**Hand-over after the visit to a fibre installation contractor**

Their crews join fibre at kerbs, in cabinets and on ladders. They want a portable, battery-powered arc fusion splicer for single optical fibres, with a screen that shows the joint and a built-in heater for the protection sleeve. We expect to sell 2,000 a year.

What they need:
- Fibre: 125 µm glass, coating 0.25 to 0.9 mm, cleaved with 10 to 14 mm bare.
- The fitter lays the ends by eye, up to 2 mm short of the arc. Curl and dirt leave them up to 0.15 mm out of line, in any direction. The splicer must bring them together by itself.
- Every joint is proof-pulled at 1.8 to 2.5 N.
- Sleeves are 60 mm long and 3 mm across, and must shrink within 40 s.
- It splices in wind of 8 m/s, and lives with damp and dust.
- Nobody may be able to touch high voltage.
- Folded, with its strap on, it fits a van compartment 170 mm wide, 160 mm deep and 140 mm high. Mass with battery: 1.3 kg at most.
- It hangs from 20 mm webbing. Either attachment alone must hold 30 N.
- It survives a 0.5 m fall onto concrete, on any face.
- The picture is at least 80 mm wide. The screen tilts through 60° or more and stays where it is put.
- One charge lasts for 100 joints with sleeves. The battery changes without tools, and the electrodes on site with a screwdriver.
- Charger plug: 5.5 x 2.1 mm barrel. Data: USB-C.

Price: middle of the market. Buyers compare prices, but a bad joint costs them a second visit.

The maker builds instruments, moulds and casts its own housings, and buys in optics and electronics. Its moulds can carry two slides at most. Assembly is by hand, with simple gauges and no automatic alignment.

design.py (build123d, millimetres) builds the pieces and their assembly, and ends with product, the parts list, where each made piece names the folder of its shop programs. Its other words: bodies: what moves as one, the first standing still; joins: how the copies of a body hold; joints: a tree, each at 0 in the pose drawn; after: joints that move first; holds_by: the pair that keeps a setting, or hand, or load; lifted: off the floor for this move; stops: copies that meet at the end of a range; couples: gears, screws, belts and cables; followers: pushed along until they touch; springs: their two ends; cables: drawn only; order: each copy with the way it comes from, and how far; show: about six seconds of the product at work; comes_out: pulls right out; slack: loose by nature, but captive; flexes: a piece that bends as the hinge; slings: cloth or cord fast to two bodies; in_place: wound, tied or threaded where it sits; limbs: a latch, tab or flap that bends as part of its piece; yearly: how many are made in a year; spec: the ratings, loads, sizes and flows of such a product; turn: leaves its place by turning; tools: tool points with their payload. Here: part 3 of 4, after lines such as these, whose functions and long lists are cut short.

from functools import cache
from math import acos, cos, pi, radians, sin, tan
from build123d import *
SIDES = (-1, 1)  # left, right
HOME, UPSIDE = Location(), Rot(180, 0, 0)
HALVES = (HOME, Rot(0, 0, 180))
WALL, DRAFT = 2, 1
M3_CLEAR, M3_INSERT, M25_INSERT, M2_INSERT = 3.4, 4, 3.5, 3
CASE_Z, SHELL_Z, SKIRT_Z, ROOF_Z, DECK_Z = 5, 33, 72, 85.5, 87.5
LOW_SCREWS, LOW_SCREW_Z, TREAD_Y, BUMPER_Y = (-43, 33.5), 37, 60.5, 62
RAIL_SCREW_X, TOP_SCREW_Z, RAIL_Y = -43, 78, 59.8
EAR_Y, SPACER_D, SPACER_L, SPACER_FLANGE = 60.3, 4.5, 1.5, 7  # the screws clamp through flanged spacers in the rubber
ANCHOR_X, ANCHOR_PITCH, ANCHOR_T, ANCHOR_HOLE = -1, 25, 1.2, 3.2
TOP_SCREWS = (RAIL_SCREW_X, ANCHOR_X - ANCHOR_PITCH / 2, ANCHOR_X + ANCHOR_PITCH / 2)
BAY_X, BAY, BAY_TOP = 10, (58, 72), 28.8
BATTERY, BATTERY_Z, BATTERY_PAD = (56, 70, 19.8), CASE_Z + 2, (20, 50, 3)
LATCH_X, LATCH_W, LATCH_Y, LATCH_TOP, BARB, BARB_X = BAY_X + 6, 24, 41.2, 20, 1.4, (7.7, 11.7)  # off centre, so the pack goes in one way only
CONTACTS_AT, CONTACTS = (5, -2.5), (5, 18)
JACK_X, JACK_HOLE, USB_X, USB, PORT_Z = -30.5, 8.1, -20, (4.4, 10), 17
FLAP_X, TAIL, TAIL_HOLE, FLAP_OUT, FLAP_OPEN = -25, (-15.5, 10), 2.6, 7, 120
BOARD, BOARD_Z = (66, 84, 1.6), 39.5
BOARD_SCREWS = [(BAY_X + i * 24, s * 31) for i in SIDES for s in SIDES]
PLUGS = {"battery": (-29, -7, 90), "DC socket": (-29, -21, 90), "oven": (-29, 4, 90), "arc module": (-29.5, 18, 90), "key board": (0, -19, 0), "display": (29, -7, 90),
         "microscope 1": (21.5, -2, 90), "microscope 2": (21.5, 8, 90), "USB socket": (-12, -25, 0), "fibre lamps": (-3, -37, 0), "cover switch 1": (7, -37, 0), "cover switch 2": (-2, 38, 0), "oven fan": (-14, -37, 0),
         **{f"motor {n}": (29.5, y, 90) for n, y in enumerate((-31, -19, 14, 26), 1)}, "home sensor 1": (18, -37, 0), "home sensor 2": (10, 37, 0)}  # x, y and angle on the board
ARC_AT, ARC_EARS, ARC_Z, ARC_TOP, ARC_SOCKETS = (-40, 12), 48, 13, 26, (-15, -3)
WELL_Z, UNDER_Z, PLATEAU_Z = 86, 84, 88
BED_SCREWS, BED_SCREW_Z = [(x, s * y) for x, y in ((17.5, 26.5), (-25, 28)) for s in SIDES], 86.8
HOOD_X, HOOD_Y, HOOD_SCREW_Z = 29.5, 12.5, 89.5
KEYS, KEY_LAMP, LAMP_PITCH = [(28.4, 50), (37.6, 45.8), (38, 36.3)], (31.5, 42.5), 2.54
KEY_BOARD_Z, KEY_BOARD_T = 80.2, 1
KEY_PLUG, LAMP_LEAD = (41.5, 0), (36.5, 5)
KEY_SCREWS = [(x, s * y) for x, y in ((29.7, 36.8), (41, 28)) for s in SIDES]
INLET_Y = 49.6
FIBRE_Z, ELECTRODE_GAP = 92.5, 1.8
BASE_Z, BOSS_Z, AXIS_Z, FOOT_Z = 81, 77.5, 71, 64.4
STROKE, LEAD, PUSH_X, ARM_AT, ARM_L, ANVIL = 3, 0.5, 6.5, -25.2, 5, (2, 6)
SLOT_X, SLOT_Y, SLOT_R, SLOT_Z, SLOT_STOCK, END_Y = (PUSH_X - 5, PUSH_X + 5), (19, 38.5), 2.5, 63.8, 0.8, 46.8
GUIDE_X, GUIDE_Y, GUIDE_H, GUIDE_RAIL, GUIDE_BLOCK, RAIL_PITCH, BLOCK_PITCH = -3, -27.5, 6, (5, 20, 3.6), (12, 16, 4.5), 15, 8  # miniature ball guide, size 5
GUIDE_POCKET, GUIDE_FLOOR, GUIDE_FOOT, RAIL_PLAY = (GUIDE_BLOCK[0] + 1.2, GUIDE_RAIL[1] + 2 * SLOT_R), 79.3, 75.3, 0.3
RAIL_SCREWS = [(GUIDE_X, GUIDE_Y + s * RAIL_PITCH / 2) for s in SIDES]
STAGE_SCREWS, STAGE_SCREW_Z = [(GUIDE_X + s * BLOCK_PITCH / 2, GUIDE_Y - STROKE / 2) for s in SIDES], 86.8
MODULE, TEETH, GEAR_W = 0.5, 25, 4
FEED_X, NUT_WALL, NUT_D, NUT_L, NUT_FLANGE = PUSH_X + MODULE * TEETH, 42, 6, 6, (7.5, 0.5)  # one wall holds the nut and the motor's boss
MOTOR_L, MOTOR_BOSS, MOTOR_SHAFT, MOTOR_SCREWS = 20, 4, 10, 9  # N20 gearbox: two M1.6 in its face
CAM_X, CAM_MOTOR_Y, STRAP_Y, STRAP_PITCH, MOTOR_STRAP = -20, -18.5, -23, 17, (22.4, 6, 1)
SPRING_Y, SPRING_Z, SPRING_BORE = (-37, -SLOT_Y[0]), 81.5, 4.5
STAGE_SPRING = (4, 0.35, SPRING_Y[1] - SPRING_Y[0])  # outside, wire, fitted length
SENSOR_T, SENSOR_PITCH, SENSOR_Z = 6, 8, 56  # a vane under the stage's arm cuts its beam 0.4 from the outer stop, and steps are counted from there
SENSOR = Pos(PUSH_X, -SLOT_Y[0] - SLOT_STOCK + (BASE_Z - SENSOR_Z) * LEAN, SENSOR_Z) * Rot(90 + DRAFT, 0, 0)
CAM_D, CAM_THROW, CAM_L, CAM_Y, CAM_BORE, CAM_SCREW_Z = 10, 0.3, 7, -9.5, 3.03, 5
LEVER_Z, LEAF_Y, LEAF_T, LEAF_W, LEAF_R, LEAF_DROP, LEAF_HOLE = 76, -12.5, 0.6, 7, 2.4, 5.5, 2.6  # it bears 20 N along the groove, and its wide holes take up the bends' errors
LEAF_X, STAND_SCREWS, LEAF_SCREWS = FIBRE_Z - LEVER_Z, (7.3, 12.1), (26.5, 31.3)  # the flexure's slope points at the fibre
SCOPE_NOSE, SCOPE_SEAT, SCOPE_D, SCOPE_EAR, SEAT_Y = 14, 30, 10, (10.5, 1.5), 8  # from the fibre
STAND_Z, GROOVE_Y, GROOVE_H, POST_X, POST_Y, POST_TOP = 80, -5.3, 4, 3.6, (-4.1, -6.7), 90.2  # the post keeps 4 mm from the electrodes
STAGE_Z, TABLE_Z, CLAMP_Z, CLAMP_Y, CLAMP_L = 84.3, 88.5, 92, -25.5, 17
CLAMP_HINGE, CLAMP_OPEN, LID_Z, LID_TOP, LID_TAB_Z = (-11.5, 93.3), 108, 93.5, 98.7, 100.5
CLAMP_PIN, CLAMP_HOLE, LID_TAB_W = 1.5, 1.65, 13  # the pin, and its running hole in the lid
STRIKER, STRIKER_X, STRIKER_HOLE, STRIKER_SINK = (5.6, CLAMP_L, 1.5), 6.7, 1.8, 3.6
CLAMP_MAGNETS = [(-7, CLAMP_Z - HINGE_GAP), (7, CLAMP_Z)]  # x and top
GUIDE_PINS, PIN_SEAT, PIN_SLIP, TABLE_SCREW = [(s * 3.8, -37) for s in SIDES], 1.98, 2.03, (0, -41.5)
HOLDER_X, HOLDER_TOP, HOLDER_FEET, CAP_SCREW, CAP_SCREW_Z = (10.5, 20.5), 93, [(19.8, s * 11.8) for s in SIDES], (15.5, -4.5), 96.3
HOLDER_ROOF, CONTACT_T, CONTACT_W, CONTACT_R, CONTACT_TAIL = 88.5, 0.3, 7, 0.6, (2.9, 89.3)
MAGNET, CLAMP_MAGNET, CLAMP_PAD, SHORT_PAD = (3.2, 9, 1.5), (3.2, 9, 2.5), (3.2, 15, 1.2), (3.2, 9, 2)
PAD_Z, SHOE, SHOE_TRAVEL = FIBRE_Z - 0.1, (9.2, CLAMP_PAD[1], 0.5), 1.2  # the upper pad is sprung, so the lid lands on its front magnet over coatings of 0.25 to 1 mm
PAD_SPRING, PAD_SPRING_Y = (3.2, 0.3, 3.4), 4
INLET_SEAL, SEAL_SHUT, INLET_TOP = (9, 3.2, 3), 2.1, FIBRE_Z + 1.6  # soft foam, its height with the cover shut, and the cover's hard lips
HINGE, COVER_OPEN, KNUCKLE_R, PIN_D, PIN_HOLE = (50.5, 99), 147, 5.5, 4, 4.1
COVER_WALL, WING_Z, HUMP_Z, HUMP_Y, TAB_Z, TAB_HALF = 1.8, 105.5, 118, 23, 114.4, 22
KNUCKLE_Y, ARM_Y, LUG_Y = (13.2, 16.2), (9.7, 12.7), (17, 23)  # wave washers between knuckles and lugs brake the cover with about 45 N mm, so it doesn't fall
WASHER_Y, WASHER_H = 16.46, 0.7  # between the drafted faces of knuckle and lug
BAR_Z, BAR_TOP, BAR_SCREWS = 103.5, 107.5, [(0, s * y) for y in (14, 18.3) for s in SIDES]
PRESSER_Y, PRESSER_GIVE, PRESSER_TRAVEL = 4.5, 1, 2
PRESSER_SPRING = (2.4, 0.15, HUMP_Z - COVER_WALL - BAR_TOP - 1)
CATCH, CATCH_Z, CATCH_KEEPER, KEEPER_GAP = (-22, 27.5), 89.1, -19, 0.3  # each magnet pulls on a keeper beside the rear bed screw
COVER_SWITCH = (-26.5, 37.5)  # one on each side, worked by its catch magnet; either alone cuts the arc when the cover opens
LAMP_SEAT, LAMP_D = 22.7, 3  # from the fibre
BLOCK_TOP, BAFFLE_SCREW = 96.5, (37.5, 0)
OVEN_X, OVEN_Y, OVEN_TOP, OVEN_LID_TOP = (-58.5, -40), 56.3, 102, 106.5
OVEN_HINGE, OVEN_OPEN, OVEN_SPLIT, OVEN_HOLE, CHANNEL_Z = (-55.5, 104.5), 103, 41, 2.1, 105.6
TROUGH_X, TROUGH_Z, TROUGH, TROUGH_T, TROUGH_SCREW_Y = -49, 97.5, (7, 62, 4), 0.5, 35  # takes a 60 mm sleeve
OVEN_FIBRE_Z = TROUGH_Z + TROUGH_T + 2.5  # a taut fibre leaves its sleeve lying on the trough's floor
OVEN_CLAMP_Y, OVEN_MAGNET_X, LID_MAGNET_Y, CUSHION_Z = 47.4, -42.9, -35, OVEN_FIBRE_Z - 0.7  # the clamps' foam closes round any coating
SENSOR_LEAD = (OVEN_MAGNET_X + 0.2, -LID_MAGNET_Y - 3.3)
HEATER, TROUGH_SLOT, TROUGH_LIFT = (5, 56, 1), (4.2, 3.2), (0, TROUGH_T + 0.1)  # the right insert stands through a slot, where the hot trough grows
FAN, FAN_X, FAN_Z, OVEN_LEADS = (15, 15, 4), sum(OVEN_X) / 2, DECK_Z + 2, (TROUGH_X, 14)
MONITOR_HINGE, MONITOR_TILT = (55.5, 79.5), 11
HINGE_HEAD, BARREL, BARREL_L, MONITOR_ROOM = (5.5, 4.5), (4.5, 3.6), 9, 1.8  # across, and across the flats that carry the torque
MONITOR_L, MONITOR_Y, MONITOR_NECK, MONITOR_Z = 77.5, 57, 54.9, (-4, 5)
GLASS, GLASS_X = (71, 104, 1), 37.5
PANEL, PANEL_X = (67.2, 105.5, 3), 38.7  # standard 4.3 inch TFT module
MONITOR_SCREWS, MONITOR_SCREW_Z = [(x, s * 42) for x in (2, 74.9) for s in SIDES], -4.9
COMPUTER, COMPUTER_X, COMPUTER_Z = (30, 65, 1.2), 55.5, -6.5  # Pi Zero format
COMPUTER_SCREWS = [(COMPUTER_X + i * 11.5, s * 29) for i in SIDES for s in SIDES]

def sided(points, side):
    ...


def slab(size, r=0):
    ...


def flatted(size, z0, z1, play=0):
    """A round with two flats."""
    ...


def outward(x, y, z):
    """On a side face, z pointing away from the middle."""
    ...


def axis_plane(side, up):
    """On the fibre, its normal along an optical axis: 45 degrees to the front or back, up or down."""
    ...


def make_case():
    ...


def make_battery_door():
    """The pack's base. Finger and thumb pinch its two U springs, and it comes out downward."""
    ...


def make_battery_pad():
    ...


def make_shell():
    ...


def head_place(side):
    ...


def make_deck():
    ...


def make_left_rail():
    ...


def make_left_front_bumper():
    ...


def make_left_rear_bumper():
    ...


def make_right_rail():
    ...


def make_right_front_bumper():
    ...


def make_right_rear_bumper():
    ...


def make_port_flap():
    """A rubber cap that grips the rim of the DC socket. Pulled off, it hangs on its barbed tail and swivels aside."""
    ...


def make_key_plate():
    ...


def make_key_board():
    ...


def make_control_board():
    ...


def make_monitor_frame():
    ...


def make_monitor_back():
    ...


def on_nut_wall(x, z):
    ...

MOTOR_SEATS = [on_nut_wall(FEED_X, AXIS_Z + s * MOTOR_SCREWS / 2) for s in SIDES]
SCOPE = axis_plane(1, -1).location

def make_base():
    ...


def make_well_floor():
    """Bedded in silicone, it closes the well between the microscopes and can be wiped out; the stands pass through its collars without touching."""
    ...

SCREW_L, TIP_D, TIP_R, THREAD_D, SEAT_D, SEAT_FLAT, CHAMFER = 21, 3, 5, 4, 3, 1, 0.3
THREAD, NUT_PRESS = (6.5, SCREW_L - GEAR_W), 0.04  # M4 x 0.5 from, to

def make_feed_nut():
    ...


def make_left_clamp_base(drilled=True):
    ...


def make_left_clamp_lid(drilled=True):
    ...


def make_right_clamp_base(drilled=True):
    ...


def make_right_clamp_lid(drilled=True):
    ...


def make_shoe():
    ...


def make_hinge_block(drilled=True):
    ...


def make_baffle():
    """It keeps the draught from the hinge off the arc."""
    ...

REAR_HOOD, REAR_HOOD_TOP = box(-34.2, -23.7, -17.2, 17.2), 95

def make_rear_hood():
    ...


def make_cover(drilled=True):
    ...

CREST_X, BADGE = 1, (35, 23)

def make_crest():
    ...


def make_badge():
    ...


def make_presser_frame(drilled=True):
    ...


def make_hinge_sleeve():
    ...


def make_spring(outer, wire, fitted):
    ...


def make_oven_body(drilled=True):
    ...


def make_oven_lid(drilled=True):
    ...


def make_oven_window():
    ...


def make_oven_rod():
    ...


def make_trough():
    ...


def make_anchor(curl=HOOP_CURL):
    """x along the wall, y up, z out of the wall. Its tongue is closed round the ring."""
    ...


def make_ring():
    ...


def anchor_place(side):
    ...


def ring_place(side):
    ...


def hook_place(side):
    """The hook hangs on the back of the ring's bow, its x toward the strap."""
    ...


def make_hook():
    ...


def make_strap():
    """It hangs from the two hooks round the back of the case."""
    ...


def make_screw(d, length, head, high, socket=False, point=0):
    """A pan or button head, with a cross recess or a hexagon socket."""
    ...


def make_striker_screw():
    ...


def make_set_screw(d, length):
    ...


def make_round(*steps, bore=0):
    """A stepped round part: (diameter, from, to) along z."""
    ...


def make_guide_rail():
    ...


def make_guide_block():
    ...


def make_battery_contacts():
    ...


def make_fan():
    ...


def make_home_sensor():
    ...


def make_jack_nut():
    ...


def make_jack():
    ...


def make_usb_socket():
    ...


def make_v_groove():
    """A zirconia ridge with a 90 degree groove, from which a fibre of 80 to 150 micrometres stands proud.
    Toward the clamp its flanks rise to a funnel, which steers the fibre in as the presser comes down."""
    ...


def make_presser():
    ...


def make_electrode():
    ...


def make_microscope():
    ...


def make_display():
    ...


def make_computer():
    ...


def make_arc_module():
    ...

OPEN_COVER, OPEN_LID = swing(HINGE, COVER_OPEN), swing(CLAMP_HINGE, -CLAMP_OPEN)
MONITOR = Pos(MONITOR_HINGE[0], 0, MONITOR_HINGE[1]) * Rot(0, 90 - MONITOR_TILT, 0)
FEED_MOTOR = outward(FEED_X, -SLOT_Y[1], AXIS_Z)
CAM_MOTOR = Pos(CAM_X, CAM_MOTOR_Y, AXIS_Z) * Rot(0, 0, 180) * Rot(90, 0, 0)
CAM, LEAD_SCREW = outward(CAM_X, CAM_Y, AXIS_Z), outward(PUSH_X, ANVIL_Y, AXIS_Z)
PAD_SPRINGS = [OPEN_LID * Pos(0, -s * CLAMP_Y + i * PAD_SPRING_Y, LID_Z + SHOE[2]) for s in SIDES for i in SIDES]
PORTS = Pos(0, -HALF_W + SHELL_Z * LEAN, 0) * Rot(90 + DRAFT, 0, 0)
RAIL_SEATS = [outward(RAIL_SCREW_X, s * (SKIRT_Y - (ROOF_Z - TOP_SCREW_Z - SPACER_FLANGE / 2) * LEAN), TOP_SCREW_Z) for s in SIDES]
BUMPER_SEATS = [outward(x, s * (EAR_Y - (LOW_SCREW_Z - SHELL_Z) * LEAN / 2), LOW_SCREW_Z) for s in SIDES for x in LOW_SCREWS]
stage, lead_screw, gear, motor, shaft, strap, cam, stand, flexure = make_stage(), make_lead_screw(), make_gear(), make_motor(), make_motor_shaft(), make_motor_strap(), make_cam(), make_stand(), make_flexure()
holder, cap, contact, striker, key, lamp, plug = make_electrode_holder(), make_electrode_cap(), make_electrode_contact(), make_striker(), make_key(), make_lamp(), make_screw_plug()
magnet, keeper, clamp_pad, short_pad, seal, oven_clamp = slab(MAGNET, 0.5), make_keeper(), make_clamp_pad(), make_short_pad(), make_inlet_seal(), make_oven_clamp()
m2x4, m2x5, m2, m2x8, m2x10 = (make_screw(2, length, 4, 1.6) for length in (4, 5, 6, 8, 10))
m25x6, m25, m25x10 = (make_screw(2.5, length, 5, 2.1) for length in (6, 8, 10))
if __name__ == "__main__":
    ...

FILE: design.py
    tapping, long_tapping = (make_screw(2.2, length, 4.2, 1.83, point=1.76) for length in (6.5, 9.5))
    button, insert2, insert3 = make_screw(3, 8, 5.7, 1.65, socket=True), make_round((M2_INSERT, -3, 0), bore=2), make_round((M3_INSERT, -4, 0), bore=3)

    assembly = Compound(children=[
        HOME * make_case(),  # Case-1
        HOME * make_shell(),  # Shell-1
        HOME * make_deck(),  # Deck-1
        HOME * make_battery_door(),  # Battery door-1
        Pos(BAY_X, 0, BATTERY_Z) * slab(BATTERY, 3),  # Battery-1
        Pos(BAY_X + 12, 0, BAY_TOP - BATTERY_PAD[2]) * make_battery_pad(),  # Battery pad-1

        Pos(*CONTACTS_AT, BAY_TOP) * make_battery_contacts(),  # Battery contacts-1
        HOME * make_left_rail(),  # Left rail-1
        HOME * make_right_rail(),  # Right rail-1
        HOME * make_left_front_bumper(),  # Left front bumper-1
        HOME * make_right_front_bumper(),  # Right front bumper-1
        HOME * make_left_rear_bumper(),  # Left rear bumper-1
        HOME * make_right_rear_bumper(),  # Right rear bumper-1
        PORTS * Pos(FLAP_X, PORT_Z) * make_port_flap(),  # Port flap-1
        PORTS * Pos(JACK_X, PORT_Z) * make_jack(),  # DC socket-1
        PORTS * Pos(JACK_X, PORT_Z, -WALL - 4) * make_jack_nut(),  # Socket nut-1
        PORTS * Pos(USB_X, PORT_Z) * make_usb_socket(),  # USB socket-1
        Pos(BAY_X, 0, BOARD_Z) * make_control_board(),  # Control board-1
        Pos(*ARC_AT, ARC_Z) * make_arc_module(),  # Arc module-1
        Pos(0, 0, KEY_BOARD_Z) * make_key_board(),  # Key board-1
        *[place * make_key_plate() for place in (Pos(0, 0, PLATEAU_Z) * UPSIDE, Pos(0, 0, DECK_Z))],  # Key plate
        *[Pos(x, y, DECK_Z) * key for x, y in sided(KEYS, -1) + KEYS],  # Key
        Pos(KEY_LAMP[0], -KEY_LAMP[1], PLATEAU_Z - 5) * lamp,  # Power lamp-1
        Pos(*KEY_LAMP, PLATEAU_Z - 5) * lamp,  # Oven lamp-1
        MONITOR * make_monitor_frame(),  # Monitor frame-1
        MONITOR * make_monitor_back(),  # Monitor back-1
        MONITOR * Pos(PANEL_X, 0, MONITOR_ROOM) * make_display(),  # Display-1
        MONITOR * Pos(GLASS_X, 0, 3.5) * slab(GLASS, 2),  # Glass-1
        MONITOR * Pos(COMPUTER_X, 0, COMPUTER_Z) * make_computer(),  # Computer-1
        *[MONITOR * Pos(x, y, COMPUTER_Z + COMPUTER[2]) * tapping for x, y in COMPUTER_SCREWS],  # Computer screw

        *[MONITOR * outward(0, s * MONITOR_NECK, 0) * (flatted(BARREL, -BARREL_L, 0) - make_round((2.5, -BARREL_L, 0))) for s in SIDES],  # Hinge barrel
        *[head_place(s) * (flatted(HINGE_HEAD, 0, 3) + make_round((2.59, -BARREL_L, 0))) for s in SIDES],  # Hinge head
        HOME * make_base(),  # Base-1
        *[half * stage for half in HALVES],  # Stage
        *[half * Pos(GUIDE_X, GUIDE_Y, STAGE_Z - GUIDE_H) * make_guide_rail() for half in HALVES],  # Guide rail
        *[half * Pos(GUIDE_X, GUIDE_Y - STROKE / 2, STAGE_Z - GUIDE_H) * make_guide_block() for half in HALVES],  # Guide block
        *[half * Pos(x, y, GUIDE_FOOT) * UPSIDE * m25x6 for half in HALVES for x, y in RAIL_SCREWS],  # Guide screw
        *[half * Pos(x, y, STAGE_SCREW_Z) * m2x4 for half in HALVES for x, y in STAGE_SCREWS],  # Stage screw
        *[half * LEAD_SCREW * make_round((ANVIL[0], -ANVIL[1], 0)) for half in HALVES],  # Anvil
        *[half * outward(PUSH_X, SPRING_Y[1], SPRING_Z) * make_spring(*STAGE_SPRING) for half in HALVES],  # Stage spring
        *[half * LEAD_SCREW * lead_screw for half in HALVES],  # Lead screw
        *[half * outward(*on_nut_wall(PUSH_X, AXIS_Z)) * Pos(0, 0, 0.05) * make_feed_nut() for half in HALVES],  # Feed nut
        *[half * SENSOR * make_home_sensor() for half in HALVES],  # Home sensor
        *[half * SENSOR * Pos(s * SENSOR_PITCH / 2, 0, SENSOR_T) * m2x10 for half in HALVES for s in SIDES],  # Sensor screw
        *[half * shaft_end * Pos(0, 0, -GEAR_W) * gear for shaft_end in (LEAD_SCREW * Pos(0, 0, SCREW_L), FEED_MOTOR * Pos(0, 0, MOTOR_SHAFT)) for half in HALVES],  # Gear
        *[half * FEED_MOTOR * Rot(0, 0, 90) * motor for half in HALVES],  # Feed motor
        *[half * FEED_MOTOR * shaft for half in HALVES],  # Feed shaft
        *[half * outward(*seat) * make_screw(1.6, 5, 3.2, 1.3) for half in HALVES for seat in MOTOR_SEATS],  # Motor screw
        *[half * CAM_MOTOR * motor for half in HALVES],  # Cam motor
        *[half * CAM_MOTOR * shaft for half in HALVES],  # Cam shaft
        *[half * Pos(CAM_X, STRAP_Y, FOOT_Z) * strap for half in HALVES],  # Motor strap
        *[half * Pos(CAM_X, STRAP_Y, FOOT_Z) * Rot(0, 0, 90) * short_pad for half in HALVES],  # Motor pad
        *[half * CAM * cam for half in HALVES],  # Cam
        *[half * CAM * Pos(0, -4, CAM_SCREW_Z) * Rot(90, 0, 0) * make_set_screw(2, 3) for half in HALVES],  # Cam screw
        *[half * stand for half in HALVES],  # Stand
        *[half * flexure for half in HALVES],  # Flexure
        *[half * Pos(x, LEAF_Y, z - LEAF_T) * UPSIDE * m2x4 for half in HALVES for xs, z in ((STAND_SCREWS, LEVER_Z), (LEAF_SCREWS, LEVER_Z - LEAF_DROP)) for x in xs],  # Flexure screw
        *[half * Pos(0, GROOVE_Y, FIBRE_Z) * make_v_groove() for half in HALVES],  # V-groove
        *[half * SCOPE * make_microscope() for half in HALVES],  # Microscope
        *[half * SCOPE * Pos(0, SCOPE_EAR[0], SCOPE_SEAT + SCOPE_EAR[1]) * m2x5 for half in HALVES],  # Microscope screw
        HOME * make_well_floor(),  # Well floor-1
        *[half * holder for half in HALVES],  # Electrode holder
        *[half * Pos(sum(HOLDER_X) / 2, 0) * contact for half in HALVES],  # Electrode contact
        *[half * Pos(0, 0, FIBRE_Z) * Rot(0, 90, 0) * make_electrode() for half in HALVES],  # Electrode
        *[half * cap for half in HALVES],  # Electrode cap
        *[half * Pos(*CAP_SCREW, HOLDER_ROOF) * UPSIDE * insert2 for half in HALVES],  # Holder insert
        *[half * Pos(*CAP_SCREW, CAP_SCREW_Z) * m2x8 for half in HALVES],  # Cap screw
        *[half * Pos(x, y, DECK_Z) * m2 for half in HALVES for x, y in HOLDER_FEET],  # Holder screw
        *[half * Pos(CAM_X + s * STRAP_PITCH / 2, STRAP_Y, FOOT_Z - MOTOR_STRAP[2]) * UPSIDE * m2 for half in HALVES for s in SIDES],  # Strap screw
        *[Pos(x, y, BED_SCREW_Z) * m25 for x, y in BED_SCREWS],  # Bed screw
        *[Pos(COVER_SWITCH[0], s * COVER_SWITCH[1], UNDER_Z - 3) * slab((3, 9, 3)) for s in SIDES],  # Cover switch
        HOME * make_left_clamp_base(),  # Left clamp base-1
        HOME * make_right_clamp_base(),  # Right clamp base-1
        OPEN_LID * make_left_clamp_lid(),  # Left clamp lid-1
        OPEN_LID * make_right_clamp_lid(),  # Right clamp lid-1
        *[outward(CLAMP_HINGE[0], -s * (CLAMP_Y + 8), CLAMP_HINGE[1]) * make_round((CLAMP_PIN, 0, 16), (CLAMP_PIN + 0.08, 5.3, 10.7)) for s in SIDES],  # Clamp pin
        *[Pos(x, -s * y, TABLE_Z - 2) * make_round((2, 0, 10)) for s in SIDES for x, y in GUIDE_PINS],  # Guide pin
        *[half * Pos(*TABLE_SCREW, 89.9) * m2x5 for half in HALVES],  # Table screw
        *[Pos(x, -s * CLAMP_Y, top - CLAMP_MAGNET[2]) * slab(CLAMP_MAGNET, 0.5) for s in SIDES for x, top in CLAMP_MAGNETS],  # Clamp magnet
        *[place * Pos(0, -s * CLAMP_Y, z - CLAMP_PAD[2]) * clamp_pad for place, z in ((HOME, PAD_Z), (OPEN_LID, LID_Z)) for s in SIDES],  # Clamp pad
        *[OPEN_LID * Pos(0, -s * CLAMP_Y, LID_Z) * make_shoe() for s in SIDES],  # Shoe
        *[place * make_spring(*PAD_SPRING) for place in PAD_SPRINGS],  # Pad spring
        *[OPEN_LID * Pos(x, -s * CLAMP_Y, CLAMP_Z) * UPSIDE * striker for s in SIDES for x in (-STRIKER_X, STRIKER_X)],  # Striker
        *[OPEN_LID * Pos(x, -s * CLAMP_Y, CLAMP_Z) * UPSIDE * make_striker_screw() for s in SIDES for x in (-STRIKER_X, STRIKER_X)],  # Striker screw
        HOME * make_hinge_block(),  # Hinge block-1
        HOME * make_baffle(),  # Baffle-1
        Pos(*BAFFLE_SCREW, BLOCK_TOP + 3) * m2x8,  # Baffle screw-1
        HOME * make_rear_hood(),  # Rear hood-1
        *[Pos(x, s * HOOD_Y, HOOD_SCREW_Z) * m25x10 for x in (HOOD_X, -HOOD_X) for s in SIDES],  # Hood screw
        *[Pos(x, s * HOOD_Y, z) * plug for x, z in ((HOOD_X, BLOCK_TOP - 2), (-HOOD_X, REAR_HOOD_TOP - 1.6)) for s in SIDES],  # Screw plug
        OPEN_COVER * make_cover(),  # Wind cover-1
        OPEN_COVER * Pos(CREST_X, 0, HUMP_Z) * make_crest(),  # Crest-1
        OPEN_COVER * Pos(CREST_X, 0, HUMP_Z + 2.5) * make_badge(),  # Badge-1
        OPEN_COVER * make_presser_frame(),  # Presser frame-1
        *[OPEN_COVER * Pos(x, y, BAR_Z) * UPSIDE * make_round((M2_INSERT, -4, 0), bore=2) for x, y in BAR_SCREWS],  # Frame insert
        *[OPEN_COVER * Pos(x, y, BAR_TOP + 2) * m2 for x, y in BAR_SCREWS],  # Frame screw
        *[OPEN_COVER * Pos(0, s * PRESSER_Y, BAR_TOP) * make_presser() for s in SIDES],  # Presser
        *[OPEN_COVER * Pos(0, s * PRESSER_Y, BAR_TOP + 1) * make_spring(*PRESSER_SPRING) for s in SIDES],  # Presser spring
        *[OPEN_COVER * axis_plane(s, 1).location * Pos(0, 0, LAMP_SEAT + 1) * UPSIDE * lamp for s in SIDES],  # Fibre lamp
        *[OPEN_COVER * Pos(CATCH[0], s * CATCH[1], CATCH_Z) * slab((11, 5.5, 2), 0.5) for s in SIDES],  # Catch magnet
        *[Pos(CATCH_KEEPER, s * CATCH[1], CATCH_Z - KEEPER_GAP - MAGNET[2]) * keeper for s in SIDES],  # Catch keeper
        *[Pos(0, s * INLET_Y, FIBRE_Z - SHORT_PAD[2]) * Rot(0, 0, 90) * short_pad for s in SIDES],  # Inlet pad
        *[OPEN_COVER * Pos(0, s * INLET_Y, FIBRE_Z + SEAL_SHUT - INLET_SEAL[2]) * seal for s in SIDES],  # Inlet seal
        *[outward(HINGE[0], s * LUG_Y[1], HINGE[1]) * make_round((PIN_D, -22, 0), (6.5, 0, 1.2)) for s in SIDES],  # Cover pin
        outward(HINGE[0], -7.5, HINGE[1]) * UPSIDE * make_hinge_sleeve(),  # Hinge sleeve-1
        *[outward(HINGE[0], s * WASHER_Y, HINGE[1]) * make_round((9, 0, WASHER_H), bore=4.3) for s in SIDES],  # Wave washer
        *[Pos(HINGE[0], s * sum(LUG_Y) / 2, HINGE[1] + PIN_D / 2 + 2.5) * make_set_screw(2.5, 2.5) for s in SIDES],  # Pin screw
        HOME * make_oven_body(),  # Oven body-1
        HOME * make_oven_lid(),  # Oven lid-1
        Pos(TROUGH_X, 0, OVEN_LID_TOP - 0.6) * make_oven_window(),  # Oven window-1
        *[Pos(0, s * OVEN_CLAMP_Y) * oven_clamp for s in SIDES],  # Oven clamp
        Pos(OVEN_HINGE[0], 0, OVEN_HINGE[1]) * Rot(90, 0, 0) * make_oven_rod(),  # Oven rod-1
        *[outward(OVEN_HINGE[0], s * 56, OVEN_HINGE[1]) * make_round((4.5, 0, 0.6), bore=1.91) for s in SIDES],  # Rod retainer
        Pos(TROUGH_X, 0, TROUGH_Z) * make_trough(),  # Trough-1
        Pos(TROUGH_X, 0, TROUGH_Z - HEATER[2]) * slab(HEATER),  # Heater-1
        Pos(FAN_X, 0, FAN_Z) * make_fan(),  # Fan-1
        Pos(OVEN_MAGNET_X, -LID_MAGNET_Y, OVEN_TOP - MAGNET[2]) * slab((3, 4, 1.4)),  # Lid sensor-1
        *[Pos(TROUGH_X, s * TROUGH_SCREW_Y, TROUGH_Z + lift) * make_round((M2_INSERT, -4, 0), bore=2) for s, lift in zip(SIDES, TROUGH_LIFT)],  # Trough insert

        *[Pos(TROUGH_X, s * TROUGH_SCREW_Y, TROUGH_Z + max(lift, TROUGH_T)) * m2x4 for s, lift in zip(SIDES, TROUGH_LIFT)],  # Trough screw
        *[Pos(TROUGH_X, s * OVEN_CLAMP_Y, DECK_Z) * UPSIDE * make_round((M25_INSERT, -4, 0), bore=2.5) for s in SIDES],  # Oven insert
        *[Pos(TROUGH_X, s * OVEN_CLAMP_Y, ROOF_Z) * UPSIDE * m25x6 for s in SIDES],  # Oven screw
        *[Pos(OVEN_MAGNET_X, y, OVEN_TOP - MAGNET[2]) * magnet for y in (-OVEN_CLAMP_Y, OVEN_CLAMP_Y, LID_MAGNET_Y)],  # Oven magnet
        Pos(OVEN_MAGNET_X, -LID_MAGNET_Y, OVEN_TOP + KEEPER_GAP) * magnet,  # Oven magnet-4
        *[Pos(OVEN_MAGNET_X, y, OVEN_TOP + gap) * keeper for y, gap in ((-OVEN_CLAMP_Y, 0), (OVEN_CLAMP_Y, 0), (LID_MAGNET_Y, KEEPER_GAP))],  # Oven keeper
        *[Pos(TROUGH_X, s * OVEN_CLAMP_Y, OVEN_FIBRE_Z - SHORT_PAD[2]) * short_pad for s in SIDES],  # Oven pad
        *[Pos(TROUGH_X, s * OVEN_CLAMP_Y, CUSHION_Z) * Rot(0, 0, 90) * seal for s in SIDES],  # Oven cushion
        *[anchor_place(s) * make_anchor() for s in SIDES],  # Anchor
        *[ring_place(s) * make_ring() for s in SIDES],  # Ring
        *[hook_place(s) * make_hook() for s in SIDES],  # Hook
        HOME * make_strap(),  # Strap-1
        *[anchor_place(s) * Pos(i * ANCHOR_PITCH / 2, TOP_SCREW_Z, ANCHOR_T) * make_screw(3, 8, 5.6, 2.4) for s in SIDES for i in SIDES],  # Anchor screw
        *[place * make_round((SPACER_D, 0, SPACER_L), (SPACER_FLANGE, 0, 0.5), bore=3.2) for place in RAIL_SEATS + BUMPER_SEATS],  # Spacer
        *[place * Pos(0, 0, SPACER_L) * button for place in RAIL_SEATS],  # Rail screw
        *[place * Pos(0, 0, SPACER_L) * button for place in BUMPER_SEATS],  # Bumper screw
        *[outward(x, s * y, z) * insert3 for s in SIDES for xs, y, z in ((LOW_SCREWS, 58.35, LOW_SCREW_Z), (TOP_SCREWS, 55.7, TOP_SCREW_Z)) for x in xs],  # Shell insert
        *[Pos(x, y, BOARD_Z + BOARD[2]) * long_tapping for x, y in BOARD_SCREWS],  # Board screw
        *[Pos(ARC_AT[0], ARC_AT[1] + s * ARC_EARS / 2, ARC_Z + 1.5) * tapping for s in SIDES],  # Module screw
        *[Pos(x, y, KEY_BOARD_Z) * UPSIDE * tapping for x, y in KEY_SCREWS],  # Key board screw
        *[MONITOR * Pos(x, y, MONITOR_SCREW_Z) * UPSIDE * tapping for x, y in MONITOR_SCREWS],  # Monitor screw
    ])


def copies(name, *numbers):
    return [f"{name}-{n}" for n in numbers or (1, 2)]

def twins(n, *names):
    """The n-th pair of copies of each piece."""
    return [copy for name in names for copy in copies(name, 2 * n - 1, 2 * n)]


def made(material, finish, *names, **more):
    return {name: {"folder": name.lower().replace(" ", "_"), "material": material, "finish": finish, **more} for name in names}


def bought(what, *names, **more):
    return {name: {"bought": what, **more} for name in names}


def tapped_in(d, pitch, *holes):
    return [{"male": False, "d": d, "pitch": pitch, "from": [x, y, z0], "to": [x, y, z1]} for x, y, z0, z1 in holes]


def joined(how, first, second):
    """Joins copy to copy down two lists; a single name stands for all."""
    return [[a, b, how] for a, b in zip(first, [second] * len(first) if isinstance(second, str) else second)]


def put(names, way, travel=20):
    return {"put": [names] if isinstance(names, str) else names, "from": way, "travel": travel}


def wire(d, colour, through):
    """Points lie on the frame unless a body's name stands before them."""
    return {"d": d, "finish": colour + " plastic", "through": [[p[0], list(p[1])] if isinstance(p[0], str) else ["frame", list(p)] for p in through]}


def pair(d, through, plug=None, pads=(0, 2), aside=(0, 1, 0), colours=("red", "black")):
    """Two leads from a part's two terminals to two pads along a plug of the control board."""
    leads = []
    for colour, side, pad in zip(colours, SIDES, pads):
        lead = wire(d, colour, through)
        for k, point in enumerate(lead["through"]):
            point[1] = list(Vector(point[1]) + Vector(aside) * side * (LAMP_PITCH if k == 0 or not plug else d + 0.1) / 2)
        if plug:
            x, y, angle = PLUGS[plug]
            lead["through"] += [["frame", located(Pos(BAY_X + x, y, BOARD_Z) * Rot(0, 0, angle), pad, 0, z)] for z in (9, BOARD[2])]
        leads.append(lead)
    return leads


def located(place, *point):
    return list((place * Pos(*point)).position)


def turned_round(side, x, y, z):
    return [-side * x, -side * y, z]


UP, DOWN, LEFT, RIGHT, FRONT = [0, 0, 1], [0, 0, -1], [0, -1, 0], [0, 1, 0], [1, 0, 0]
COVER_UP, LID_UP, SCREEN = (located(Rot(0, angle, 0), 0, 0, 1) for angle in (COVER_OPEN, -CLAMP_OPEN, 90 - MONITOR_TILT))
COVER_DOWN, LID_DOWN, BEHIND = ([-v for v in way] for way in (COVER_UP, LID_UP, SCREEN))
EACH = [(1, -1, "left", "Left"), (2, 1, "right", "Right")]
FOUR, BLACK, DARK, STEEL = (1, 2, 3, 4), "black plastic", "#2a2a2c paint", "stainless steel"
SHUT = {"left clamp": CLAMP_OPEN, "right clamp": CLAMP_OPEN}
LAMP_TAIL, HIDDEN = (18.5, FIBRE_Z + 18.5), ("dark grey", "black")
TURNS = 360 * STROKE / LEAD
FEED_DRIVE, CAM_DRIVE = (f"10 mm stepper motor 5 V 1 W, 20 steps, with N20 gearbox 1:{ratio}" for ratio in (50, 298))  # a full step feeds 0.5 and aligns 0.22 micrometres; the drivers divide it
GUIDE = "preloaded miniature ball guide, size 5, rail 20 long and tapped M2.5"
MOTOR_THREADS = tapped_in(1.6, 0.35, *[(s * MOTOR_SCREWS / 2, 0, 0, -2.5) for s in SIDES])
PINCH = {"left latch": 5.5, "right latch": 5.5}

product = {
    "name": "Optical fibre fusion splicer",
    "yearly": 2000,
    "pieces": {  # screws in metal get thread-locking compound, but for those that service undoes; lead screws, cams and wave washers are greased
        **made("PC-ABS V0", BLACK, "Case", "Deck", "Battery door", "Monitor frame", "Monitor back", "Wind cover", "Presser frame", "Baffle", "Rear hood"),
        **made("PC-ABS V0", "#d9a55c paint", "Shell"), **made("PC-ABS", "#d5d7da paint", "Crest"),
        **made("rubber EPDM", "black rubber", "Left rail", "Right rail", "Left front bumper", "Right front bumper", "Left rear bumper", "Right rear bumper", "Port flap", "Screw plug", "Clamp pad"),
        **made("rubber EPDM", "black rubber", "Oven pad", "Inlet pad", "Motor pad", folder="short_pad"), **made("foam", "black rubber", "Inlet seal", "Battery pad"),
        **made("foam", "black rubber", "Oven cushion", folder="inlet_seal"),  # silicone sponge, as are the inlet seals
        **made("silicone", "black rubber", "Key", "Well floor"),
        **made("PC", "#d5d7da plastic", "Key plate"), **made("PC", BLACK, "Badge"), **made("PPSU", "clear", "Oven window"),
        **made("PPS-GF40", BLACK, "Oven body", "Oven lid", "Oven clamp", "Electrode holder", "Electrode cap"),
        **made("FR4", "black", "Control board", "Key board"),
        **made("aluminium A380", DARK, "Base"),
        **made("brass C360", "brass", "Feed nut", threads=tapped_in(THREAD_D, LEAD, (0, 0, NUT_FLANGE[1], -NUT_L))),
        **made("stainless steel 303", STEEL, "Lead screw", threads=[{"male": True, "d": THREAD_D, "pitch": LEAD, "from": [0, 0, THREAD[0]], "to": [0, 0, THREAD[1]]}]),
        **made("zinc", DARK, "Stage", "Stand", "Hinge block", "Left clamp base", "Right clamp base", "Left clamp lid", "Right clamp lid"),
        **made("acetal (POM)", "white plastic", "Gear"), **made("acetal (POM)", BLACK, "Hinge sleeve"), **made("brass C360", "brass", "Cam"),
        **made("stainless spring steel 301", STEEL, "Oven rod"), **made("stainless steel 304", STEEL, "Ring", "Motor strap", "Stage spring", "Presser spring", "Pad spring"), **made("stainless steel 304", STEEL, "Anchor", set=True),
        **made("stainless steel 430", STEEL, "Oven keeper", "Catch keeper", folder="keeper"), **made("stainless steel 304", "blackened steel", "Shoe"),
        **made("stainless steel 430", STEEL, "Striker"), **made("stainless spring steel 301", STEEL, "Flexure", flexible=True),
        **made("phosphor bronze", "bronze", "Electrode contact"), **made("aluminium 5052-H32", "black anodised", "Trough"),
        **bought("lithium-ion pack 11.1 V 3.5 Ah with charger, protection, thermistor and four contact pads", "Battery", finish=BLACK, grams=160),
        **bought("spring-pin battery connector, 4 poles, 6 A, 2 mm stroke, with lead", "Battery contacts", finish=BLACK, grams=3),
        **bought("4.3 inch TFT module 105.5 x 67.2 x 3, 5 V 1 W", "Display", finish="#c9cbd0 plastic", grams=45), **bought("touch glass 104 x 71 x 1", "Glass", finish="clear", material="glass"),
        **bought("single-board computer 65 x 30, 512 MB, two USB ports and a panel port, 5 V 1.5 W", "Computer", finish=BLACK, grams=12),
        **bought("potted arc module 9 to 13 V 12 W, strikes at 4 kV, current regulated 8 to 20 mA, with set-point input, monitor output and two high-voltage sockets", "Arc module", finish=BLACK, grams=60),
        **bought("microscope 4x with USB camera 5 V 0.3 W on a centring and focusing mount", "Microscope", finish="black paint", grams=14),
        **bought(FEED_DRIVE, "Feed motor", finish="steel", grams=9, threads=MOTOR_THREADS), **bought(FEED_DRIVE, "Feed shaft", finish="steel", grams=0.5),
        **bought(CAM_DRIVE, "Cam motor", finish="steel", grams=9), **bought(CAM_DRIVE, "Cam shaft", finish="steel", grams=0.5),
        **bought(GUIDE, "Guide rail", finish=STEEL, grams=2.5, threads=tapped_in(2.5, 0.45, *[(0, s * RAIL_PITCH / 2, 0, GUIDE_RAIL[2]) for s in SIDES])),
        **bought(GUIDE, "Guide block", finish=STEEL, grams=3.5, threads=tapped_in(2, 0.4, *[(s * BLOCK_PITCH / 2, 0, GUIDE_H, GUIDE_H - 2) for s in SIDES])),
        **bought("fan 15 x 15 x 4, 5 V 0.2 W 0.3 CFM", "Fan", finish=BLACK, grams=1.5), **bought("Hall switch TO-92 for 150 C", "Lid sensor", finish=BLACK, grams=0.1),
        **bought("slotted optical switch 5 V 0.1 W, 13.4 x 16 x 6, gap 5", "Home sensor", finish=BLACK, grams=1.5),
        **bought("torque hinge insert 0.1 N m, with flats", "Hinge barrel", "Hinge head", finish="steel", material="steel"),
        **bought("ceramic heating element 12 V 30 W with thermistor and thermal fuse", "Heater", finish="white plastic", material="ceramic", grams=1),
        **bought("tungsten splicer electrode 2 x 21", "Electrode", finish=STEEL, material="tungsten", grams=1.2),
        **bought("zirconia V-groove with lead-in, for 80 to 150 um fibre", "V-groove", finish="#4a78e8 plastic", material="ceramic", grams=0.3),
        **bought("zirconia fibre presser", "Presser", finish="white plastic", material="ceramic", grams=1),
        **bought("LED 3 mm green 10 mA", "Power lamp", finish="#4cf07a plastic", grams=0.1), **bought("LED 3 mm red 10 mA, diffused", "Oven lamp", "Fibre lamp", finish="white plastic", grams=0.1),
        **bought("reed switch 9 x 3 x 3", "Cover switch", finish=BLACK, grams=0.3),
        **bought("JACK 5.5x2.1", "DC socket"), **bought("ISO4035 M8x1", "Socket nut"), **bought("USB-C panel socket, snap-in", "USB socket", finish="steel", grams=2),
        **bought("neodymium magnet 9 x 3.2 x 1.5, grade UH for 180 C", "Oven magnet", finish="nickel", grams=0.3), **bought("neodymium magnet 9 x 3.2 x 2.5", "Clamp magnet", finish="nickel", grams=0.5),
        **bought("neodymium magnet 11 x 5.5 x 2", "Catch magnet", finish="nickel", grams=0.9),
        **bought("swivel snap hook for 20 mm webbing", "Hook", finish="chrome", material="zinc", grams=4),
        **bought("nylon webbing 20 mm with sewn loops", "Strap", finish="#262628 fabric", material="fabric", grams=5),
        **bought("clevis pin ISO 2341 4 x 22", "Cover pin", finish="blackened steel", grams=2.5), **bought("push-on retainer 2 mm", "Rod retainer", finish=STEEL, material="steel"),
        **bought("wave spring washer 4.3 x 9 x 0.3, 1.2 free, 130 N/mm", "Wave washer", finish=STEEL, material="stainless spring steel 301", grams=0.1),
        **bought("hardened dowel pin ISO 8734 2 x 6", "Anvil", finish="steel", material="bearing steel 100Cr6"), **bought("ISO2338 2x10", "Guide pin"),
        **bought("centre-grooved pin ISO 8742 1.5 x 16", "Clamp pin", finish=STEEL, material="stainless steel 303"),
        **bought("INSERT M2x3", "Holder insert"), **bought("INSERT M2x4", "Frame insert", "Trough insert"), **bought("INSERT M2.5x4", "Oven insert"), **bought("INSERT M3x4", "Shell insert"),
        **bought("flanged spacer 4.5 x 3.2 x 1.5, flange 7", "Spacer", finish="brass", material="brass"),
        **bought("ISO7045 M1.6x5", "Motor screw"), **bought("ISO7045 M2x4", "Flexure screw", "Stage screw", "Trough screw"), **bought("ISO7045 M2x5", "Table screw", "Microscope screw"),
        **bought("ISO7045 M2x6", "Holder screw", "Strap screw", "Frame screw"), **bought("ISO7045 M2x8", "Baffle screw", "Cap screw"), **bought("ISO7045 M2x10", "Sensor screw"),
        **bought("ISO7045 M2.5x6", "Guide screw", "Oven screw"), **bought("ISO7045 M2.5x8", "Bed screw"), **bought("ISO7045 M2.5x10", "Hood screw"),
        **bought("ISO7045 M3x8", "Anchor screw", finish=STEEL), **bought("ISO7380 M3x8", "Rail screw", "Bumper screw", finish=STEEL),
        **bought("ISO4026 M2x3", "Cam screw"), **bought("ISO4026 M2.5x2.5", "Pin screw", finish=STEEL),
        **bought("TAPPING 2.2x6.5", "Computer screw", "Module screw", "Key board screw", "Monitor screw"), **bought("TAPPING 2.2x9.5", "Board screw"),
        **bought("countersunk screw ISO 7046 M1.6 x 5", "Striker screw", finish=STEEL, grams=0.1, threads=[{"male": True, "d": 1.6, "pitch": 0.35, "from": [0, 0, -1], "to": [0, 0, -5]}]),
    },
    "bodies": {
        "frame": ["Case-1"],
        "cover": ["Wind cover-1", "Crest-1", "Badge-1", "Presser frame-1", *copies("Frame insert", *FOUR), *copies("Frame screw", *FOUR), *copies("Presser spring"), *copies("Fibre lamp"), *copies("Catch magnet"), *copies("Inlet seal")],
        "monitor": ["Monitor frame-1", "Monitor back-1", "Display-1", "Glass-1", "Computer-1", *copies("Computer screw", *FOUR), *copies("Hinge barrel"), *copies("Monitor screw", *FOUR)],
        "oven lid": ["Oven lid-1", "Oven window-1", "Oven magnet-4", "Oven keeper-3"],
        "flap": ["Port flap-1"],
        "battery": ["Battery door-1", "Battery-1"],
        **{f"{side} {body}": members for n, _, side, Hand in EACH for body, members in {
            "stage": [f"Stage-{n}", f"Guide block-{n}", f"Anvil-{n}", f"{Hand} clamp base-1", f"Clamp pin-{n}", f"Table screw-{n}", f"Clamp pad-{n}", *twins(n, "Stage screw", "Guide pin", "Clamp magnet")],
            "lid": [f"{Hand} clamp lid-1", *twins(n, "Striker", "Striker screw", "Pad spring")],
            "shoe": [f"Shoe-{n}", f"Clamp pad-{n + 2}"],
            "screw": [f"Lead screw-{n}", f"Gear-{n}"],
            "feed shaft": [f"Feed shaft-{n}", f"Gear-{n + 2}"],
            "cam": [f"Cam shaft-{n}", f"Cam-{n}", f"Cam screw-{n}"],
            "stand": [f"Stand-{n}", f"V-groove-{n}", *twins(2 * n - 1, "Flexure screw")],
            "presser": [f"Presser-{n}"],
            "ring": [f"Ring-{n}", f"Hook-{n}"],
            "oven clamp": [f"Oven clamp-{n}", f"Oven keeper-{n}", f"Oven cushion-{n}"]}.items()},
    },
    "joins": [
        # the inserts are knurled and melted in
        *joined("press", copies("Shell insert", *range(1, 11)), "Shell-1"), *joined("press", copies("Oven insert") + copies("Trough insert"), "Oven body-1"),
        *joined("press", copies("Frame insert", *FOUR), "Presser frame-1"), *joined("press", copies("Holder insert"), copies("Electrode holder")),
        ["USB socket-1", "Case-1", "snap"], *joined("glue", ["Battery pad-1", "Battery contacts-1"], "Case-1"), ["Battery-1", "Battery door-1", "glue"],
        *joined("glue", copies("Motor pad"), copies("Motor strap")), *joined("glue", copies("Electrode contact"), copies("Electrode holder")),
        *joined("glue", ["Left rail-1", "Right rail-1", *copies("Cover switch"), "Fan-1", *copies("Key plate"), *copies("Inlet pad"), *copies("Catch keeper")], "Deck-1"),
        *joined("glue", [f"{Hand} {end} bumper-1" for *_, Hand in EACH for end in ("front", "rear")], "Case-1"),
        *joined("solder", ["Power lamp-1", "Oven lamp-1"], "Key board-1"), *joined("glue", copies("Fibre lamp"), "Presser frame-1"),
        *joined("glue", [*copies("Hinge barrel"), "Display-1", "Glass-1"], "Monitor frame-1"), *joined("glue", copies("Hinge head"), "Deck-1"),
        *joined("press", copies("Feed nut"), "Base-1"), ["Well floor-1", "Base-1", "glue"], *joined("press", copies("Gear", *FOUR), copies("Lead screw") + copies("Feed shaft")),
        *joined("press", copies("Anvil"), copies("Stage")), *joined("glue", copies("V-groove"), copies("Stand")),
        *[join for n, _, _, Hand in EACH for join in (
            *joined("press", [f"Clamp pin-{n}", *twins(n, "Guide pin")], f"{Hand} clamp base-1"),
            *joined("glue", [f"Clamp pad-{n}", *twins(n, "Clamp magnet")], f"{Hand} clamp base-1"), [f"Clamp pad-{n + 2}", f"Shoe-{n}", "glue"],
            *joined("glue", [f"Oven keeper-{n}", f"Oven cushion-{n}"], f"Oven clamp-{n}"))],
        *joined("press", copies("Screw plug", *FOUR), 2 * ["Hinge block-1"] + 2 * ["Rear hood-1"]), *joined("press", copies("Cover pin"), "Hinge sleeve-1"),
        *joined("glue", ["Crest-1", *copies("Catch magnet"), *copies("Inlet seal")], "Wind cover-1"), ["Badge-1", "Crest-1", "glue"],  # the crest on peelable tape, over the frame's screws
        *joined("glue", [*copies("Oven magnet", 1, 2, 3), *copies("Oven pad"), "Lid sensor-1"], "Oven body-1"), *joined("glue", ["Oven magnet-4", "Oven keeper-3", "Oven window-1"], "Oven lid-1"),
        ["Heater-1", "Trough-1", "glue"],  # high-temperature silicone cement, 300 C
        *joined("press", copies("Rod retainer"), "Oven rod-1"),
        *joined("linked", copies("Hook"), copies("Ring")),
    ],
    "joints": [
        {"name": "cover", "type": "hinge", "on": "frame", "moves": "cover", "at": [HINGE[0], 0, HINGE[1]], "axis": LEFT, "range": [0, COVER_OPEN], "after": SHUT, "holds_by": ["Wave washer-1", "Wind cover-1"]},
        {"name": "monitor", "type": "hinge", "on": "frame", "moves": "monitor", "at": [MONITOR_HINGE[0], -MONITOR_NECK, MONITOR_HINGE[1]], "axis": LEFT, "range": [0, 95], "holds_by": ["Hinge barrel-1", "Hinge head-1"]},
        # forced beyond their range, the oven's lid and clamps spring over their rests on the rod
        {"name": "oven lid", "type": "hinge", "on": "frame", "moves": "oven lid", "at": [OVEN_HINGE[0], 0, OVEN_HINGE[1]], "axis": LEFT, "range": [0, OVEN_OPEN]},
        {"name": "flap", "type": "turn-slide", "on": "frame", "moves": "flap", "at": located(PORTS, *TAIL, 0), "axis": list(Plane(PORTS).z_dir), "range": {"slide": [0, FLAP_OUT], "turn": [-FLAP_OPEN, 0]}, "after": {"flap.slide": FLAP_OUT}},
        {"name": "battery", "type": "slide", "on": "frame", "moves": "battery", "at": [BAY_X, 0, CASE_Z], "axis": DOWN, "range": [0, 25], "after": PINCH, "comes_out": True, "lifted": True, "holds_by": ["Battery door-1", "Case-1"]},

        *[joint for n, s, side, _ in EACH for joint in (
            {"name": f"{side} feed", "type": "slide", "on": "frame", "moves": f"{side} stage", "at": turned_round(s, GUIDE_X, GUIDE_Y, BASE_Z), "axis": [0, -s, 0], "range": [0, STROKE]},
            {"name": f"{side} clamp", "type": "hinge", "on": f"{side} stage", "moves": f"{side} lid", "at": [CLAMP_HINGE[0], -s * CLAMP_Y, CLAMP_HINGE[1]], "axis": RIGHT, "range": [0, CLAMP_OPEN]},
            {"name": f"{side} pad", "type": "slide", "on": f"{side} lid", "moves": f"{side} shoe", "at": located(OPEN_LID, 0, -s * CLAMP_Y, LID_Z), "axis": LID_UP, "range": [0, SHOE_TRAVEL]},
            {"name": f"{side} feed motor", "type": "hinge", "on": "frame", "moves": f"{side} feed shaft", "at": turned_round(s, FEED_X, -SLOT_Y[1], AXIS_Z), "axis": [0, s, 0], "range": [0, TURNS]},
            {"name": f"{side} screw", "type": "screw", "pitch": LEAD, "on": "frame", "moves": f"{side} screw", "at": turned_round(s, PUSH_X, -NUT_WALL, AXIS_Z), "axis": [0, -s, 0], "range": [0, TURNS]},
            {"name": f"{side} cam motor", "type": "hinge", "on": "frame", "moves": f"{side} cam", "at": turned_round(s, CAM_X, CAM_MOTOR_Y, AXIS_Z), "axis": [0, -s, 0]},
            # the flexure bends all along
            {"name": f"{side} align", "type": "hinge", "on": "frame", "moves": f"{side} stand", "at": turned_round(s, LEAF_X + LEAF_DROP / 2, LEAF_Y, LEVER_Z - LEAF_DROP / 2), "axis": [0, -s, 0], "range": [-0.5, 0.5], "flexes": f"Flexure-{n}"},
            {"name": f"{side} presser", "type": "slide", "on": "cover", "moves": f"{side} presser", "at": located(OPEN_COVER, 0, s * PRESSER_Y, BAR_Z), "axis": COVER_UP, "range": [0, PRESSER_TRAVEL]},
            {"name": f"{side} ring", "type": "hinge", "on": "frame", "moves": f"{side} ring", "at": located(ring_place(s), 0, 0, 0), "axis": FRONT, "slack": True},
            {"name": f"{side} oven clamp", "type": "hinge", "on": "frame", "moves": f"{side} oven clamp", "at": [OVEN_HINGE[0], s * OVEN_CLAMP_Y, OVEN_HINGE[1]], "axis": LEFT, "range": [0, OVEN_OPEN]})],
    ],
    "stops": [{"joint": "cover", "at": 0, "between": ["Wind cover-1", "Hinge block-1"]}, {"joint": "cover", "at": COVER_OPEN, "between": ["Wind cover-1", "Deck-1"]},
              *[{"joint": f"{side} feed", "at": end, "between": [f"Stage-{n}", "Base-1"]} for n, _, side, _ in EACH for end in (0, STROKE)],
              *[{"joint": f"{side} clamp", "at": 0, "between": [f"{Hand} clamp lid-1", f"{Hand} clamp base-1"]} for _, _, side, Hand in EACH]],
    "limbs": [{"name": f"{side} latch", "of": "Battery door-1", "box": [[LATCH_X - LATCH_W, min(ys), 0], [LATCH_X + LATCH_W, max(ys), LATCH_TOP - 2.4]], "at": [LATCH_X, s * (LATCH_Y - 1), LATCH_TOP - 1.4],
               "axis": [-s, 0, 0], "range": [0, PINCH[f"{side} latch"]]} for _, s, side, _ in EACH for ys in [(s * (LATCH_Y - 2.4), s * (LATCH_Y + 2))]],
    "couples": [{"follows": f"{side} screw", "drive": f"{side} feed motor", "ratio": 1, "between": [f"Gear-{n}", f"Gear-{n + 2}"]} for n, _, side, _ in EACH],
    "followers": [follower for n, _, side, _ in EACH for follower in (
        {"joint": f"{side} feed", "between": [f"Anvil-{n}", f"Lead screw-{n}"], "toward": -1},
        {"joint": f"{side} pad", "between": [f"Clamp pad-{n + 2}", f"Clamp pad-{n}"], "toward": -1},
        {"joint": f"{side} align", "between": [f"Stand-{n}", f"Cam-{n}"], "toward": -1},
        {"joint": f"{side} presser", "between": [f"Presser-{n}", f"V-groove-{n}"], "toward": -1})],
    "slings": [["Strap-1", "left ring", "right ring"]],
    "springs": [spring for n, s, side, _ in EACH for spring in (
        {"copy": f"Stage spring-{n}", "from": [f"{side} stage", turned_round(s, PUSH_X, SPRING_Y[0], SPRING_Z)], "to": ["frame", turned_round(s, PUSH_X, SPRING_Y[1], SPRING_Z)]},
        *[{"copy": f"Pad spring-{k}", "from": [f"{side} shoe", located(PAD_SPRINGS[k - 1], 0, 0, 0)], "to": [f"{side} lid", located(PAD_SPRINGS[k - 1], 0, 0, PAD_SPRING[2])]} for k in (2 * n - 1, 2 * n)],
        {"copy": f"Presser spring-{n}", "from": [f"{side} presser", located(OPEN_COVER, 0, s * PRESSER_Y, BAR_TOP + 1)], "to": ["cover", located(OPEN_COVER, 0, s * PRESSER_Y, HUMP_Z - COVER_WALL)]})],
    "cables": [  # dabs of silicone hold the leads on both sides of each hinge
        *pair(1.8, [(x, PLUGS["battery"][1] + 1.5, z) for x, z in ((CONTACTS_AT[0], BAY_TOP + 4), (3, 36), (-10, 37), (BAY_X + PLUGS["battery"][0], BOARD_Z))]),
        *pair(1.6, [located(PORTS, JACK_X, PORT_Z, -13), (JACK_X, -41, 21), (-28, -24, 48)], "DC socket", (0, 2.5), FRONT),
        *pair(1, [located(PORTS, USB_X, PORT_Z, -10), (USB_X, -45, 22), (-17, -45, 48)], "USB socket", (0.5, 1.5), FRONT),
        *pair(1.6, [(ARC_AT[0], 26, ARC_TOP), (ARC_AT[0] + 4, 24, 48)], "arc module"),
        # 10 kV silicone leads: soldered to the contacts on the bench, plugged into the arc module as the housing is closed
        *[wire(2, "white", [(ARC_AT[0], ARC_AT[1] + y, ARC_TOP + 6), (-29, 11 * s, 48), (8 * s, 7 * s, 58), (9.5 * s, 6.5 * s, 74), (16.5 * s, 6.4 * s, 80), (17 * s, 4.4 * s, 86), (17 * s, 4.1 * s, 90.5)]) for s, y in zip(SIDES, ARC_SOCKETS)],
        # a ring lug under a strap screw bonds the base, and all metal on it, to the board's ground
        wire(1.2, "green", [turned_round(1, CAM_X - STRAP_PITCH / 2, STRAP_Y, FOOT_Z - 2.6), (27, 29, 56), *[(BAY_X + PLUGS["cover switch 2"][0] + 4, PLUGS["cover switch 2"][1], BOARD_Z + z) for z in (9, BOARD[2])]]),

        *pair(1.4, [(*OVEN_LEADS, TROUGH_Z - HEATER[2]), (*OVEN_LEADS, 80), (-46, 14, 56)], "oven", (5, 7.5)),
        *[lead for x, start, pads in ((-1.5, [(FAN_X - 1.5, FAN[1] / 2, 92.5)], (-2, -1)), (1.5, [(OVEN_MAGNET_X, -LID_MAGNET_Y - 2, 101), (*SENSOR_LEAD, 100.5), (*SENSOR_LEAD, 94), (-46, 20, 93)], (1, 2)))
          for lead in pair(0.5, [*start, *[(OVEN_LEADS[0] + x, OVEN_LEADS[1], z) for z in (92.5, 80)], (-52 + x, -14, 66), (-30, -40, 52)], "oven fan", pads)],
        *pair(1, [(*KEY_PLUG, KEY_BOARD_Z), (*KEY_PLUG, 73), (39, -13, 60)], "key board", (-1, 0)),
        *pair(1.4, [*[("monitor", located(MONITOR, x, -6, z)) for x, z in ((COMPUTER_X - 14, -3), (7, -2.6), (2, -2.5), (-1, -6))], (47, -6, 74), (43, -7, 73), (43, -11, 52)], "display"),
        *pair(0.5, [("monitor", located(MONITOR, COMPUTER_X + x, 0, z)) for x, z in ((10, COMPUTER_Z + COMPUTER[2] + 3), (15, MONITOR_ROOM - PANEL[2]))]),  # the panel's flat cable
        *[lead for n, s, _, _ in EACH for lead in pair(1.2, [*[located(axis_plane(-s, -1).location, 0, 0, z) for z in (52, 56)], (-35 * s, 9 * s, 50)], f"microscope {n}", (-1.5, 1.5))],
        *[lead for n, s, _, _ in EACH for k, (x, y) in enumerate(((FEED_X, MOTOR_L - SLOT_Y[1] - 3), (CAM_X, CAM_MOTOR_Y - MOTOR_L + 3)))
          for lead in pair(1, [turned_round(s, x, y, z) for z in (AXIS_Z - 5, 49)], f"motor {2 * n - k}", aside=FRONT)],
        *[lead for n, s, _, _ in EACH for lead in pair(0.8, [turned_round(s, *located(SENSOR, 0, y, SENSOR_T / 2)) for y in (-5.2, -7.5)], f"home sensor {n}", (-1, 1), FRONT)],
        *[lead for n, s, _, _ in EACH for lead in pair(1, [(x, s * y, z) for x, y, z in ((*COVER_SWITCH, UNDER_Z - 3), (COVER_SWITCH[0] - 4, COVER_SWITCH[1], 76), (-28, 44, 56), (6, 44, 50))], f"cover switch {n}", aside=(0, s, 0))],
